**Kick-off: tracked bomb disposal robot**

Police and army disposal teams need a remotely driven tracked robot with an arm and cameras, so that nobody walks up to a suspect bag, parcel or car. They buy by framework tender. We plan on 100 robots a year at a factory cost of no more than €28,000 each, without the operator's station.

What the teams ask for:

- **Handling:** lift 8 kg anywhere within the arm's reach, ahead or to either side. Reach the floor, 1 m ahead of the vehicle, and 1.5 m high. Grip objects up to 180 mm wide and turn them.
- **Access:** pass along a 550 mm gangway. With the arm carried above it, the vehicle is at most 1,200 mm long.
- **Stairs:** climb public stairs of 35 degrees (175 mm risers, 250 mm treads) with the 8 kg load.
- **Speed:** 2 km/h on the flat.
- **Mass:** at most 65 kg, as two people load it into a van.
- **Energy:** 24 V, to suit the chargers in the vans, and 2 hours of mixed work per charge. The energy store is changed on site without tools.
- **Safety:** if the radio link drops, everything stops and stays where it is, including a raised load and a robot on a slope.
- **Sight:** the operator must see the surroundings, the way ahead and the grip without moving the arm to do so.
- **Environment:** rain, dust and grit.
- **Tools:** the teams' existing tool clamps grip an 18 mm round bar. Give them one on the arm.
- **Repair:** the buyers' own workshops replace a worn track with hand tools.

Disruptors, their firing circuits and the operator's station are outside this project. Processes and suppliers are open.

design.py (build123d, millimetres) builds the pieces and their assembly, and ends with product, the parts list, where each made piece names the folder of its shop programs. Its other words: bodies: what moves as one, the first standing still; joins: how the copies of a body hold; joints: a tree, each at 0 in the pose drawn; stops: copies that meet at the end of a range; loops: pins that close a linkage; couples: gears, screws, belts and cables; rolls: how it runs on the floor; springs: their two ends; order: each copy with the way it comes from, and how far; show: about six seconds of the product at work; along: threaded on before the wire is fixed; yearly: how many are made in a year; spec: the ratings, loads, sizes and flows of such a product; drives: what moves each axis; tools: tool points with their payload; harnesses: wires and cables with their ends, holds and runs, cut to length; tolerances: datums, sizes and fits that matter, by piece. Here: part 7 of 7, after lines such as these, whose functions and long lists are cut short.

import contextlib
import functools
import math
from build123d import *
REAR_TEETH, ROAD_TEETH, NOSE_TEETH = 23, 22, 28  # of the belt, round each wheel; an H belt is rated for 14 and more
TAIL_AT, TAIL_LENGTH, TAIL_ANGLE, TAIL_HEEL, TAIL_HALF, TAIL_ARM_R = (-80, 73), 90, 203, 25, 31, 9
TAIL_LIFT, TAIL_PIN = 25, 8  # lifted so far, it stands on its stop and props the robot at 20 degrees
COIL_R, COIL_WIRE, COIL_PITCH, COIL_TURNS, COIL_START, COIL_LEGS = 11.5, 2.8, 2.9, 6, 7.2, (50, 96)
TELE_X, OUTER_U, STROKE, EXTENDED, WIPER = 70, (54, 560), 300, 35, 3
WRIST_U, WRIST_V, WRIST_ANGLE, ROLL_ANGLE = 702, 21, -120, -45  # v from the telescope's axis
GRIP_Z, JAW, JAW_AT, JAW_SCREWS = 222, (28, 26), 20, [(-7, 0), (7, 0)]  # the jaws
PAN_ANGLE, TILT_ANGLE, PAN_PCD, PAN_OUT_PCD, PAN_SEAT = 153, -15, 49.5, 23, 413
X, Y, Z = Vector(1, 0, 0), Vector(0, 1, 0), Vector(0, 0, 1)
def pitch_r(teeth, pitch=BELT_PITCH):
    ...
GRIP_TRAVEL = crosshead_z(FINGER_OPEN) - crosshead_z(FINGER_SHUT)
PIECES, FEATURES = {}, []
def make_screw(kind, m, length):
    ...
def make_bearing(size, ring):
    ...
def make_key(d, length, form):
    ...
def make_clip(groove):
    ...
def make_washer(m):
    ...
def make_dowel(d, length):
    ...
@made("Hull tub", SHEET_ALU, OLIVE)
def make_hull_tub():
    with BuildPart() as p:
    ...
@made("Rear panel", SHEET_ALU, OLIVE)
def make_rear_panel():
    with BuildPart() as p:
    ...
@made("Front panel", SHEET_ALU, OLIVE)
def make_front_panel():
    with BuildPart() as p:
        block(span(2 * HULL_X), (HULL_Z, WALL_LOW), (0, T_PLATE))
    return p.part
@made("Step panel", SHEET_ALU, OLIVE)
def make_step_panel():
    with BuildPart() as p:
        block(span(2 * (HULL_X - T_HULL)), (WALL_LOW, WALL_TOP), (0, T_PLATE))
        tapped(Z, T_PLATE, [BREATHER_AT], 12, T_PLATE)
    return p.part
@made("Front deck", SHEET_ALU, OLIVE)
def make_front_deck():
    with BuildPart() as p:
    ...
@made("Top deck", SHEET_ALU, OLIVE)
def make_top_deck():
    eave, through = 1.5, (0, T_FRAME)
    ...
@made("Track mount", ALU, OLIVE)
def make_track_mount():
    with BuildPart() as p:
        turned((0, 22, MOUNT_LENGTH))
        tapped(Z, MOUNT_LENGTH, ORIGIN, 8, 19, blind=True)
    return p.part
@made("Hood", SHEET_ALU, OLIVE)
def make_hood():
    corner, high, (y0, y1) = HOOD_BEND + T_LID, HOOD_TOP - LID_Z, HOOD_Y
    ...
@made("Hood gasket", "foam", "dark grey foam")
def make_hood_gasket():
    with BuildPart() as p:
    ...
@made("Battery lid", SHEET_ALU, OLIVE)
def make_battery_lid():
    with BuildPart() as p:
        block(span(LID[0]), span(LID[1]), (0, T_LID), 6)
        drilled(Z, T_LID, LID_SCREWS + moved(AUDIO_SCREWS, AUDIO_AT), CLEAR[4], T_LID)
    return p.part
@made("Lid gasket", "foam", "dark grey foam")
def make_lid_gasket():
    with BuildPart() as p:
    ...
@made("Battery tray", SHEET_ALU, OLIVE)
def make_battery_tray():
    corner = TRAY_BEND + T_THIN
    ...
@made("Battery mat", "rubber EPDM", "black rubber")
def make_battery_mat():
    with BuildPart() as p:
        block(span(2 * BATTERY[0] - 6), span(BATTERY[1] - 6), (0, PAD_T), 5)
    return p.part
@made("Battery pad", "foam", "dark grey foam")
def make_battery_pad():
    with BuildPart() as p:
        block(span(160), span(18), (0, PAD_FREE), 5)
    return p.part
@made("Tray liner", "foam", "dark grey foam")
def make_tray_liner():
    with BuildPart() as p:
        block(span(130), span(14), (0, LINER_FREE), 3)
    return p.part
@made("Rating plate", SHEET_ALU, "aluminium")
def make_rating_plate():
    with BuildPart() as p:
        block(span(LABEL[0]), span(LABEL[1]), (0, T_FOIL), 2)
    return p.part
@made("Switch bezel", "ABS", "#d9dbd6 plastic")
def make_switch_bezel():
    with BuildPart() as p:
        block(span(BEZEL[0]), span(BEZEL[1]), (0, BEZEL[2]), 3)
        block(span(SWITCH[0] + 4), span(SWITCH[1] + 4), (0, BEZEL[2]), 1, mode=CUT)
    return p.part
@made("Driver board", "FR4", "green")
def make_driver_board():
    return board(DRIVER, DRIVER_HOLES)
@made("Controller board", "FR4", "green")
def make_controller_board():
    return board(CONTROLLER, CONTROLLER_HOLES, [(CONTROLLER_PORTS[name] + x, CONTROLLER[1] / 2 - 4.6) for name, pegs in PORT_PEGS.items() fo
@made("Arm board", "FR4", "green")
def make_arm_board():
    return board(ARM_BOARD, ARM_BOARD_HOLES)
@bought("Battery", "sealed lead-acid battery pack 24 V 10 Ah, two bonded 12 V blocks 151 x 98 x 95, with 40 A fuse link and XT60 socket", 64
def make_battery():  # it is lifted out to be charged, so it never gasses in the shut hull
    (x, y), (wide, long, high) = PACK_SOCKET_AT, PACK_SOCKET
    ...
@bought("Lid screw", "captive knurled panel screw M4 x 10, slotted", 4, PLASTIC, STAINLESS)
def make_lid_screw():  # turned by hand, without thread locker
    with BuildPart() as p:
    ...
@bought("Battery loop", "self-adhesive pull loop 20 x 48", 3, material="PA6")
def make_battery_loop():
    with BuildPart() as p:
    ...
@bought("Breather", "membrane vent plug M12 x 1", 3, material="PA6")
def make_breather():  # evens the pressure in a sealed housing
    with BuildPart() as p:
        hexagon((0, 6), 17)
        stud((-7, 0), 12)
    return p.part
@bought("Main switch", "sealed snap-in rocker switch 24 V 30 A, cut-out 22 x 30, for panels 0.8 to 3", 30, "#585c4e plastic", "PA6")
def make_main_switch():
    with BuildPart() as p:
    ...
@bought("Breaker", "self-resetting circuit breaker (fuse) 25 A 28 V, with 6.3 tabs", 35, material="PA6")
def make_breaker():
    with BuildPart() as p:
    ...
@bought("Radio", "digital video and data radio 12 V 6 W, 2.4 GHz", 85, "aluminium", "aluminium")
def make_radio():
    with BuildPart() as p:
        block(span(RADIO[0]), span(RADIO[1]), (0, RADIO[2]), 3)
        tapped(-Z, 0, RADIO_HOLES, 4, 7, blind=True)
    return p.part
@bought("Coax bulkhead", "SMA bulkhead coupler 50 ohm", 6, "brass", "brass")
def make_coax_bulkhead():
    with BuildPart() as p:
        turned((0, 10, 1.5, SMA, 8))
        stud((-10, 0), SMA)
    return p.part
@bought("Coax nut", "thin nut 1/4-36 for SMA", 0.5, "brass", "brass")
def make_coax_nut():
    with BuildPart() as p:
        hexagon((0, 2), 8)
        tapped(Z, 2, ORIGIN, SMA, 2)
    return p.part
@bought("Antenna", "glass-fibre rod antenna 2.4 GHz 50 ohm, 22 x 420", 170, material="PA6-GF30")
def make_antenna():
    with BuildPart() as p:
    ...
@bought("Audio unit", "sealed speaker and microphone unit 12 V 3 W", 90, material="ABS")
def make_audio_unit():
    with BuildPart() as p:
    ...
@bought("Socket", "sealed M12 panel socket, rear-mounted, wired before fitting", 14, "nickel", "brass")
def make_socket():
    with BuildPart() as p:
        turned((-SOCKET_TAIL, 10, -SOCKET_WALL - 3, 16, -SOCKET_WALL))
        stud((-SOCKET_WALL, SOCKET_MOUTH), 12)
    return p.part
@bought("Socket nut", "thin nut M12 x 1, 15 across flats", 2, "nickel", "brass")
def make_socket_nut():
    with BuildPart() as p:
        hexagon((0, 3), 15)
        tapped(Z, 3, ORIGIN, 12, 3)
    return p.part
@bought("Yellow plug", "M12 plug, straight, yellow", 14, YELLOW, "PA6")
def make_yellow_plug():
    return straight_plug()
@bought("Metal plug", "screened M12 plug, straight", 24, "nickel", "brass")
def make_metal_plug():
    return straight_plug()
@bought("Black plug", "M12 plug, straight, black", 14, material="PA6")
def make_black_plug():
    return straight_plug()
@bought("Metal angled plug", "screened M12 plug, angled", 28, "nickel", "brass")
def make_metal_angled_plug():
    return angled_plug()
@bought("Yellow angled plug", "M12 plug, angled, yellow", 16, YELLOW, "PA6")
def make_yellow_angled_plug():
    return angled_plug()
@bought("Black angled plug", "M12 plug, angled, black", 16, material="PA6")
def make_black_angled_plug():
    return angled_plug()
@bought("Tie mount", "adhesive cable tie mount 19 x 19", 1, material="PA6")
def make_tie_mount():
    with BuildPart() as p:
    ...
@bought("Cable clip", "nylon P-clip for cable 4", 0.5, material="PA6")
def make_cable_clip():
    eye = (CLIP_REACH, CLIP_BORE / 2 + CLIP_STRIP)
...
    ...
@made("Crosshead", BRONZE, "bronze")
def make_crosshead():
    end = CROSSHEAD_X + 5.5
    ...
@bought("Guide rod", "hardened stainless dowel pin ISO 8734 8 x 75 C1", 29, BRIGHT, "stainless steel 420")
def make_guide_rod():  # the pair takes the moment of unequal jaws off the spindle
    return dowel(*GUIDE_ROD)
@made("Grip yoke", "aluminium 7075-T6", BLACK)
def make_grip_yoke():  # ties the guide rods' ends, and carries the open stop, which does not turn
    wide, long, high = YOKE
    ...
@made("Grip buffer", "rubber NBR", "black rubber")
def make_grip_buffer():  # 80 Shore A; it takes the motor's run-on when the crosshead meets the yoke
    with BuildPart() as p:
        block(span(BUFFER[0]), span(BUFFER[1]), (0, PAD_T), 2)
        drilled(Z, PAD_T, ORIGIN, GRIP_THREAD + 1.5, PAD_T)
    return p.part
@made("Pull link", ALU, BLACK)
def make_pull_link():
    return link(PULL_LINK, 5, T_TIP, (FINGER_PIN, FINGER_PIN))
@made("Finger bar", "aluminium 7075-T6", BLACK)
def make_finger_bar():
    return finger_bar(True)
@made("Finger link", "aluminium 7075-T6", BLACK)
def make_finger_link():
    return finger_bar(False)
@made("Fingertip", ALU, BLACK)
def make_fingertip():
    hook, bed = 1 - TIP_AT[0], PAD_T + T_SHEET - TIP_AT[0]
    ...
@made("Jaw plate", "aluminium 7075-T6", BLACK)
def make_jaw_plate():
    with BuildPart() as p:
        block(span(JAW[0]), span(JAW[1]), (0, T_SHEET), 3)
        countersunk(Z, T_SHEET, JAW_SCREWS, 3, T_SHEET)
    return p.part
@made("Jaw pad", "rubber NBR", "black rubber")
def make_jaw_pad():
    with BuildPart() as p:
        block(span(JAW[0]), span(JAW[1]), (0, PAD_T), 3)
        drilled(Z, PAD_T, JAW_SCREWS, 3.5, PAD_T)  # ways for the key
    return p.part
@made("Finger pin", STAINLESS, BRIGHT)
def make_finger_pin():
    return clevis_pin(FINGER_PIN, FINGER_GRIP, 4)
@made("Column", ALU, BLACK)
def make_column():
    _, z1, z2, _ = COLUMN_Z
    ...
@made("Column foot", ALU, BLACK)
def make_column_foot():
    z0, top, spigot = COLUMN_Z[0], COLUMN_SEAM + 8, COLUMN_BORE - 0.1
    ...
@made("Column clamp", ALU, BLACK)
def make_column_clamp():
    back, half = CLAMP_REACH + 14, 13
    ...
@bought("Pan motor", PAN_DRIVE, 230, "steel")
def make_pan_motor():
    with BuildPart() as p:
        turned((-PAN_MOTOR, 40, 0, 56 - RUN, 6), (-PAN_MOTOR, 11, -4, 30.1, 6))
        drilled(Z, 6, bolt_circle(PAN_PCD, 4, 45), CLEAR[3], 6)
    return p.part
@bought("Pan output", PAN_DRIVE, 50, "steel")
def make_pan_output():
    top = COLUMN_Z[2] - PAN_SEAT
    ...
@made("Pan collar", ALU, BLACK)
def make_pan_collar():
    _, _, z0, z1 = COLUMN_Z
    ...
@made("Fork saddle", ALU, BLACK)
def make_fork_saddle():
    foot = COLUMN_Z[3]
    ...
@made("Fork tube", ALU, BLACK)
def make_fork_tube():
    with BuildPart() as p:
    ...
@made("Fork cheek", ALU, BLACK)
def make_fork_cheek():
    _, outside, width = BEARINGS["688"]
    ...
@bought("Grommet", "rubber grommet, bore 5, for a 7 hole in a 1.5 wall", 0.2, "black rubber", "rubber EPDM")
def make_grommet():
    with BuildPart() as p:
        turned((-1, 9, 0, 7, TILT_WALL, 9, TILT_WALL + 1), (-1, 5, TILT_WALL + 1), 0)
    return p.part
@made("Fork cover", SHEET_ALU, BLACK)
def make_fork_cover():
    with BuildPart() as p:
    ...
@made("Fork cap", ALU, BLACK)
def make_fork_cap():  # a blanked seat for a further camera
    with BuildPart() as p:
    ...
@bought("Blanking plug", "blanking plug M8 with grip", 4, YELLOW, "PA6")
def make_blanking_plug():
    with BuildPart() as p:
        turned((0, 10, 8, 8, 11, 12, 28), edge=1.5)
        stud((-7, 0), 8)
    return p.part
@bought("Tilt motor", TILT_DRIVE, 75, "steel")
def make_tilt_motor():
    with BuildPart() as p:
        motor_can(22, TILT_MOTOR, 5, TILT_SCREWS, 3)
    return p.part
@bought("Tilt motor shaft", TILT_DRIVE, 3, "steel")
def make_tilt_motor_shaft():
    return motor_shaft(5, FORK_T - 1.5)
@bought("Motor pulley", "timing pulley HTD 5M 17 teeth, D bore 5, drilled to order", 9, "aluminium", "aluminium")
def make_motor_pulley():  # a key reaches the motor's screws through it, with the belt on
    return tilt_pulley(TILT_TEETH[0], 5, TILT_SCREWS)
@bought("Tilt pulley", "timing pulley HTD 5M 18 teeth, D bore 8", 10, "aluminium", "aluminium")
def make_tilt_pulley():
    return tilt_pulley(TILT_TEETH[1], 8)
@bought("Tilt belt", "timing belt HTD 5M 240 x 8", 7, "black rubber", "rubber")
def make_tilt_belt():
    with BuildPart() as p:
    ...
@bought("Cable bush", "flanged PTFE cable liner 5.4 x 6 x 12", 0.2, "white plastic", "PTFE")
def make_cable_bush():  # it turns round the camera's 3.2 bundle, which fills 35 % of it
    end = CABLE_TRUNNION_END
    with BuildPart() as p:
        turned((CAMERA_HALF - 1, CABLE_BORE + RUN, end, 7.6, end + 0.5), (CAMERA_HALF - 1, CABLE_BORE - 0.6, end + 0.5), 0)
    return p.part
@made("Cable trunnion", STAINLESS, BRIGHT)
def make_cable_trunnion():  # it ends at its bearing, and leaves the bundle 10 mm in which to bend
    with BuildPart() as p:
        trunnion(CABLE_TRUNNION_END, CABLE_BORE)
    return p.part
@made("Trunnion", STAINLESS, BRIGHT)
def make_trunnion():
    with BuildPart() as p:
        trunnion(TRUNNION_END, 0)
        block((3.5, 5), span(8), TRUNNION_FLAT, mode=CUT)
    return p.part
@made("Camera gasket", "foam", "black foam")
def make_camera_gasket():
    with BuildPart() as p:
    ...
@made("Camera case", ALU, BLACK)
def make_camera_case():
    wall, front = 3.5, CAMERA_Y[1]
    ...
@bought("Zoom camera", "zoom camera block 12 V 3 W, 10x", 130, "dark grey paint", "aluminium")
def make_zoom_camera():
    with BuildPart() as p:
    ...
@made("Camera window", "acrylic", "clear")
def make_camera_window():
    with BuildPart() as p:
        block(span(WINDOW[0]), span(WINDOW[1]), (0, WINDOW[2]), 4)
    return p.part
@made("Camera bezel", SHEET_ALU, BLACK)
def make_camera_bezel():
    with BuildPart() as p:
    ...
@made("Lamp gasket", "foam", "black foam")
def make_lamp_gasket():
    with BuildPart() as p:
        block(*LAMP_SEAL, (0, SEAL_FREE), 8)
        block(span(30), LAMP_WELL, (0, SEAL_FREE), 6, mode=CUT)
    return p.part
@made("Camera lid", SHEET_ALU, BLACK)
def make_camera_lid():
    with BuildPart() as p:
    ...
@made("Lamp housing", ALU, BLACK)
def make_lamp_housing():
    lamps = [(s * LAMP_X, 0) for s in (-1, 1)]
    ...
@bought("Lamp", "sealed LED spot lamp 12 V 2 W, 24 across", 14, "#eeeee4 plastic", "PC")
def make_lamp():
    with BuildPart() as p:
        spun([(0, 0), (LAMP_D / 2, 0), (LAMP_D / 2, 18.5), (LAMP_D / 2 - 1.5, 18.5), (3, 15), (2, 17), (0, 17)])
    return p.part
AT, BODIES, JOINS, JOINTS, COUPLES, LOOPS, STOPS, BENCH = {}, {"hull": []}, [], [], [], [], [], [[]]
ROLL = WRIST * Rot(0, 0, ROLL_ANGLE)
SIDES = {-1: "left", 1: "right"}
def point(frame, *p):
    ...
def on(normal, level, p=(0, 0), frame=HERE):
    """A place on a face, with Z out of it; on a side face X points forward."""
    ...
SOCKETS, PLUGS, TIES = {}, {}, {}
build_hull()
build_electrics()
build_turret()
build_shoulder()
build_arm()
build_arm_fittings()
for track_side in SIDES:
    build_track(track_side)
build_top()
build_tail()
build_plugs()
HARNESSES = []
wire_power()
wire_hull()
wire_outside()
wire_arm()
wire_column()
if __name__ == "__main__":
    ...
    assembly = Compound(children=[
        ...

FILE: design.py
        *[place * make_bearing("6005", "inner") for place in AT["Bearing 6005 inner"]],  # Bearing 6005 inner
        *[place * make_bearing("6005", "outer") for place in AT["Bearing 6005 outer"]],  # Bearing 6005 outer
        *[place * make_bearing("6806", "inner") for place in AT["Bearing 6806 inner"]],  # Bearing 6806 inner
        *[place * make_bearing("6806", "outer") for place in AT["Bearing 6806 outer"]],  # Bearing 6806 outer
        *[place * make_bearing("688", "inner") for place in AT["Bearing 688 inner"]],  # Bearing 688 inner
        *[place * make_bearing("688", "outer") for place in AT["Bearing 688 outer"]],  # Bearing 688 outer
        *[place * make_bearing("6901", "inner") for place in AT["Bearing 6901 inner"]],  # Bearing 6901 inner
        *[place * make_bearing("6901", "outer") for place in AT["Bearing 6901 outer"]],  # Bearing 6901 outer
        *[place * make_bearing("6902", "inner") for place in AT["Bearing 6902 inner"]],  # Bearing 6902 inner
        *[place * make_bearing("6902", "outer") for place in AT["Bearing 6902 outer"]],  # Bearing 6902 outer
        *[place * make_bearing("7003", "inner") for place in AT["Bearing 7003 inner"]],  # Bearing 7003 inner
        *[place * make_bearing("7003", "outer") for place in AT["Bearing 7003 outer"]],  # Bearing 7003 outer
        *[place * make_bearing("708", "inner") for place in AT["Bearing 708 inner"]],  # Bearing 708 inner
        *[place * make_bearing("708", "outer") for place in AT["Bearing 708 outer"]],  # Bearing 708 outer
        *[place * make_screw("Button", 3, 10) for place in AT["Button screw M3x10"]],  # Button screw M3x10
        *[place * make_screw("Button", 3, 5) for place in AT["Button screw M3x5"]],  # Button screw M3x5
        *[place * make_screw("Button", 3, 6) for place in AT["Button screw M3x6"]],  # Button screw M3x6
        *[place * make_screw("Button", 3, 8) for place in AT["Button screw M3x8"]],  # Button screw M3x8
        *[place * make_screw("Button", 4, 10) for place in AT["Button screw M4x10"]],  # Button screw M4x10
        *[place * make_screw("Button", 4, 12) for place in AT["Button screw M4x12"]],  # Button screw M4x12
        *[place * make_screw("Button", 4, 14) for place in AT["Button screw M4x14"]],  # Button screw M4x14
        *[place * make_screw("Button", 4, 18) for place in AT["Button screw M4x18"]],  # Button screw M4x18
        *[place * make_screw("Button", 4, 8) for place in AT["Button screw M4x8"]],  # Button screw M4x8
        *[place * make_screw("Button", 5, 25) for place in AT["Button screw M5x25"]],  # Button screw M5x25
        *[place * make_screw("Button", 6, 12) for place in AT["Button screw M6x12"]],  # Button screw M6x12
        *[place * make_screw("Button", 6, 16) for place in AT["Button screw M6x16"]],  # Button screw M6x16
        *[place * make_screw("Button", 6, 20) for place in AT["Button screw M6x20"]],  # Button screw M6x20
        *[place * make_screw("Button", 6, 30) for place in AT["Button screw M6x30"]],  # Button screw M6x30
        *[place * make_screw("Cap", 2, 12) for place in AT["Cap screw M2x12"]],  # Cap screw M2x12
        *[place * make_screw("Cap", 3, 10) for place in AT["Cap screw M3x10"]],  # Cap screw M3x10
        *[place * make_screw("Cap", 3, 12) for place in AT["Cap screw M3x12"]],  # Cap screw M3x12
        *[place * make_screw("Cap", 3, 20) for place in AT["Cap screw M3x20"]],  # Cap screw M3x20
        *[place * make_screw("Cap", 3, 30) for place in AT["Cap screw M3x30"]],  # Cap screw M3x30
        *[place * make_screw("Cap", 3, 35) for place in AT["Cap screw M3x35"]],  # Cap screw M3x35
        *[place * make_screw("Cap", 3, 6) for place in AT["Cap screw M3x6"]],  # Cap screw M3x6
        *[place * make_screw("Cap", 4, 12) for place in AT["Cap screw M4x12"]],  # Cap screw M4x12
        *[place * make_screw("Cap", 4, 16) for place in AT["Cap screw M4x16"]],  # Cap screw M4x16
        *[place * make_screw("Cap", 4, 20) for place in AT["Cap screw M4x20"]],  # Cap screw M4x20
        *[place * make_screw("Cap", 4, 6) for place in AT["Cap screw M4x6"]],  # Cap screw M4x6
        *[place * make_screw("Cap", 4, 8) for place in AT["Cap screw M4x8"]],  # Cap screw M4x8
        *[place * make_screw("Cap", 5, 12) for place in AT["Cap screw M5x12"]],  # Cap screw M5x12
        *[place * make_screw("Cap", 5, 14) for place in AT["Cap screw M5x14"]],  # Cap screw M5x14
        *[place * make_screw("Cap", 5, 16) for place in AT["Cap screw M5x16"]],  # Cap screw M5x16
        *[place * make_screw("Cap", 5, 30) for place in AT["Cap screw M5x30"]],  # Cap screw M5x30
        *[place * make_screw("Cap", 5, 35) for place in AT["Cap screw M5x35"]],  # Cap screw M5x35
        *[place * make_screw("Cap", 5, 8) for place in AT["Cap screw M5x8"]],  # Cap screw M5x8
        *[place * make_screw("Cap", 6, 12) for place in AT["Cap screw M6x12"]],  # Cap screw M6x12
        *[place * make_screw("Cap", 6, 16) for place in AT["Cap screw M6x16"]],  # Cap screw M6x16
        *[place * make_screw("Cap", 6, 18) for place in AT["Cap screw M6x18"]],  # Cap screw M6x18
        *[place * make_screw("Cap", 6, 20) for place in AT["Cap screw M6x20"]],  # Cap screw M6x20
        *[place * make_screw("Cap", 6, 25) for place in AT["Cap screw M6x25"]],  # Cap screw M6x25
        *[place * make_screw("Cap", 6, 40) for place in AT["Cap screw M6x40"]],  # Cap screw M6x40
        *[place * make_screw("Cap", 8, 20) for place in AT["Cap screw M8x20"]],  # Cap screw M8x20
        *[place * make_clip(4) for place in AT["Clip 4"]],  # Clip 4
        *[place * make_clip(8) for place in AT["Clip 8"]],  # Clip 8
        *[place * make_dowel(5, 16) for place in AT["Dowel 5x16"]],  # Dowel 5x16
        *[place * make_dowel(6, 20) for place in AT["Dowel 6x20"]],  # Dowel 6x20
        *[place * make_dowel(6, 50) for place in AT["Dowel 6x50"]],  # Dowel 6x50
        *[place * make_dowel(8, 40) for place in AT["Dowel 8x40"]],  # Dowel 8x40
        *[place * make_screw("Hex", 3, 8) for place in AT["Hex screw M3x8"]],  # Hex screw M3x8
        *[place * make_screw("Hex", 8, 100) for place in AT["Hex screw M8x100"]],  # Hex screw M8x100
        *[place * make_key(12, 16, "A") for place in AT["Key 4x4x16"]],  # Key 4x4x16
        *[place * make_key(15, 10, "B") for place in AT["Key 5x5x10"]],  # Key 5x5x10
        *[place * make_key(15, 18, "B") for place in AT["Key 5x5x18"]],  # Key 5x5x18
        *[place * make_key(18, 16, "A") for place in AT["Key 6x6x16"]],  # Key 6x6x16
        *[place * make_key(25, 22, "B") for place in AT["Key 8x7x22"]],  # Key 8x7x22
        *[place * make_screw("Set", 4, 10) for place in AT["Set screw M4x10"]],  # Set screw M4x10
        *[place * make_screw("Set", 4, 5) for place in AT["Set screw M4x5"]],  # Set screw M4x5
        *[place * make_screw("Set", 5, 16) for place in AT["Set screw M5x16"]],  # Set screw M5x16
        *[place * make_screw("Set", 5, 5) for place in AT["Set screw M5x5"]],  # Set screw M5x5
        *[place * make_screw("Set", 5, 8) for place in AT["Set screw M5x8"]],  # Set screw M5x8
        *[place * make_screw("Set", 6, 8) for place in AT["Set screw M6x8"]],  # Set screw M6x8
        *[place * make_standoff(10) for place in AT["Standoff M3x10"]],  # Standoff M3x10
        *[place * make_standoff(12) for place in AT["Standoff M3x12"]],  # Standoff M3x12
        *[place * make_screw("Sunk", 3, 10) for place in AT["Sunk screw M3x10"]],  # Sunk screw M3x10
        *[place * make_screw("Sunk", 3, 12) for place in AT["Sunk screw M3x12"]],  # Sunk screw M3x12
        *[place * make_screw("Sunk", 3, 6) for place in AT["Sunk screw M3x6"]],  # Sunk screw M3x6
        *[place * make_screw("Sunk", 3, 8) for place in AT["Sunk screw M3x8"]],  # Sunk screw M3x8
        *[place * make_screw("Sunk", 4, 10) for place in AT["Sunk screw M4x10"]],  # Sunk screw M4x10
        *[place * make_screw("Sunk", 4, 14) for place in AT["Sunk screw M4x14"]],  # Sunk screw M4x14
        *[place * make_screw("Sunk", 5, 12) for place in AT["Sunk screw M5x12"]],  # Sunk screw M5x12
        *[place * make_screw("Sunk", 5, 16) for place in AT["Sunk screw M5x16"]],  # Sunk screw M5x16
        *[place * make_screw("Sunk", 6, 16) for place in AT["Sunk screw M6x16"]],  # Sunk screw M6x16
        *[place * make_screw("Sunk", 6, 20) for place in AT["Sunk screw M6x20"]],  # Sunk screw M6x20
        *[place * make_screw("Sunk", 6, 25) for place in AT["Sunk screw M6x25"]],  # Sunk screw M6x25
        *[place * make_washer(4) for place in AT["Washer M4"]],  # Washer M4
        *[place * make_washer(8) for place in AT["Washer M8"]],  # Washer M8
    ])


def drive(name, motor, rated, peak, speed, shaft=None, k=1, **more):
    return {"joint": name, "by": [f"{motor}-{k}", f"{shaft or motor + ' shaft'}-{k}"], "rated": rated, "peak": peak, "speed": speed, **more}


def tail_spring_ends(s):
    place, path = on(X, s * COIL_START, TAIL_AT), spring_path(s)
    return {"copy": f"{SIDES[s].title()} tail spring-1", "from": ["hull", point(place, path @ 0)], "to": ["tail", point(place, path @ 1)]}


def driven(distance):
    """The robot so far ahead, with the turn of its drive wheels."""
    return {"roll": distance, **{f"{side} track": -math.degrees(distance / pitch_r(REAR_TEETH)) for side in SIDES.values()}}


def outward(body):
    """The joints from this body out to the ends of its limbs."""
    return [k for j in JOINTS if j["on"] == body for k in (j, *outward(j["moves"]))]


product = {
    "name": "Tracked bomb disposal robot",
    "yearly": 100,

    "pieces": {name: PIECES[name][0] for name in AT},
    "bodies": BODIES,
    # Every screw but the battery lid's has medium thread locker. Sealant closes the hood's corners and beds motor flanges, turret base, sockets, thrust block,
    # camera window, trunnions, fork and gear case covers and the heads of screws that pass into hull, arm box or camera. Neither is drawn
    "joins": JOINS,
    "joints": outward("hull"),
    "loops": LOOPS,
    "couples": COUPLES,
    "stops": [*STOPS,
              {"joint": "extension", "at": -EXTENDED, "between": ["Lead nut-1", "Thrust block-1"]},
              {"joint": "extension", "at": STROKE - EXTENDED, "between": ["Slide pad-9", "Slide pad-1"]},
              {"joint": "grip", "at": 0, "between": ["Jaw pad-1", "Jaw pad-2"]},
              {"joint": "grip", "at": GRIP_TRAVEL, "between": ["Crosshead-1", "Grip buffer-1"]},
              {"joint": "tail", "at": 0, "between": ["Tail arm-1", "Tail stop pin-1"]},
              {"joint": "tail", "at": TAIL_LIFT, "between": ["Tail arm-1", "Tail stop pin-2"]}],
    "springs": [*(tail_spring_ends(s) for s in SIDES),
                {"copy": "Coiled cord-1", "from": ["forearm", point(PLUGS["coil out"][1])], "to": ["slide", point(PLUGS["coil in"][1])]}],
    # Rated: motor torque x ratios x efficiency. Peak: at the current limit.
    # Worms and screws lock themselves. Turret, shoulder, elbow, pan and tilt have absolute sensors;
    # extension and wrist pitch find their zero on their stops, at low current.
    "drives": [drive("left track", "Track motor", 11.4, 22, 760, brake=True),  # 0.58 N m x 13 x 2 x 0.76; 2.2 km/h
               drive("right track", "Track motor", 11.4, 22, 760, k=2, brake=True),  # both pull 490 N; stairs of 35 degrees ask 420 N, laden
               drive("turret", "Turret motor", 40, 68, 15),  # 0.095 N m x 30 x 40 x 0.36
               drive("shoulder", "Shoulder motor", 240, 300, 6),  # 0.143 N m x 130 x 40 x 0.33; 180 hold the payload, 5 start it in 0.5 s
               drive("elbow", "Elbow actuator", 175, 245, 9, "Actuator rod"),  # 5 kN on a lever of 35 mm or more; 130 hold, 5 start
               drive("extension", "Slide motor", 800, 1100, 10),  # 0.055 N m x 35 x 0.74 on a 3 mm lead x 0.27; dusty pads drag 520 N right out, laden
               drive("wrist pitch", "Pitch motor", 32, 48, 12),  # 0.038 N m x 86 x 30 x 0.33
               drive("wrist roll", "Roll motor", 10, 15, 48, brake=True),  # without current its brake holds 0.05 N m x 375 = 19; 8 kg 100 mm off the axis ask 7.8
               drive("grip", "Grip motor", 1150, 2200, 1.8, "Grip spindle"),  # 0.014 N m x 83 x 0.74 on M6 x 0.22; 200 N at the shut jaws at its peak
               drive("camera pan", "Pan motor", 2, 3, 40, "Pan output"),
               drive("camera tilt", "Tilt motor", 2, 3, 30)],  # its belt pulls 140 N, and 210 N when the clutch slips
    # Tipping loads ahead and to the side, by reach from the turret's axis: 17.9 and 11.2 kg at 0.95 m; 12 and 6.9 kg at 1.25 m
    # (lower arm upright, telescope out); 8 and 3.7 kg at 1.49 m. The load pin gives the elbow's moment, whichever joint lifted the load;
    # from it and the joints' sensors the controller weighs the load, and with its tilt sensor it stops reach and slew at three quarters
    # of the tipping load: 8 kg go to 1.3 m ahead and 0.95 m aside.
    "tools": [{"on": "Palm-1", "at": point(ROLL, 0, 0, GRIP_Z), "payload_kg": 8}],
    # +24V: the 24 V 10 Ah pack, through its keyed plug, the 25 A breaker and the main switch to the driver board ("Supply").
    #   There is no charging socket: the pack is changed, and charged outside.
    # +24VM, 25 A, behind the driver's precharged contactor: both track bridges ("Left motor", "Right motor", with their encoders).
    #   A stop command or a lost link opens the contactor and the brakes' circuit; the main switch cuts everything.
    # +24VB, 1.25 A, from +24VM: the two spring brakes, through the driver's two brake switches.
    # +24VA, 20 A, from +24VM ("Link"), 15.2 A with every axis at its rating: the controller's bridges for turret ("Deck"), shoulder and elbow
    #   (their cables), pan and tilt ("Column cable", "Camera head"). Each sensor comes back in its motor's cable: the SSI encoders
    #   on two RS-422 pairs, and the load pin ("Load pin lead") with the elbow's potentiometer.
    # +24VF, 8 A, from +24VA ("Arm cable"), 5.1 A rated and 7.7 A with all at their limits: the arm board's bridges for extension, roll and grip,
    #   +24VP, 2.5 A, for the pitch motor and +24VK, 0.2 A, for the roll's brake; all but the first go through the coiled cord, which is
    #   a bought piece, and the grip on through the slip ring. The grip's current is measured, and it is switched off on its stops.
    # +24VL, 3 A, from +24V: converters for +12VR, 1 A (the radio alone), +5V, 0.5 A (logic, on the board alone), +5VX, 1 A (sensors) and +12V, 2 A
    #   (cameras, lamps, audio); the last two feed each cable through a resettable fuse of its own.
    #   The arm board's logic takes +24VF or +12VW, whichever is there.
    # The firing circuits of the disruptors and the operator's station are left out
    "harnesses": HARNESSES,
    # The dowels of the arm's bars and of the worm's hanger have no play to spare: each pair is screwed together, reamed as one, and stays a pair.
    # The holes of bar and hanger are then opened to the dowel's own size.
    "tolerances": {"together": [["Arm hub", "Arm bar"], ["Turret base", "Worm hanger"]]},
    "order": BENCH[0],
    "rolls": {"along": list(Y), "wheels": []},
    "spec": {"grams": 55000, "volts": 24, "run_hours": 2},
    "show": [{"move": {**driven(300), "grip": GRIP_TRAVEL, "shoulder": -42, "elbow": -26, "extension": 150, "wrist pitch": 65, "wrist roll": -ROLL_ANGLE,
                       "camera pan": -PAN_ANGLE, "camera tilt": -10}, "seconds": 2.8},
             {"move": {"grip": 2}, "seconds": 0.8},
             {"move": {**driven(0), "turret": -40, "shoulder": 0, "elbow": 0, "extension": 0, "wrist pitch": 0, "camera tilt": 45}, "seconds": 2.2}],
}
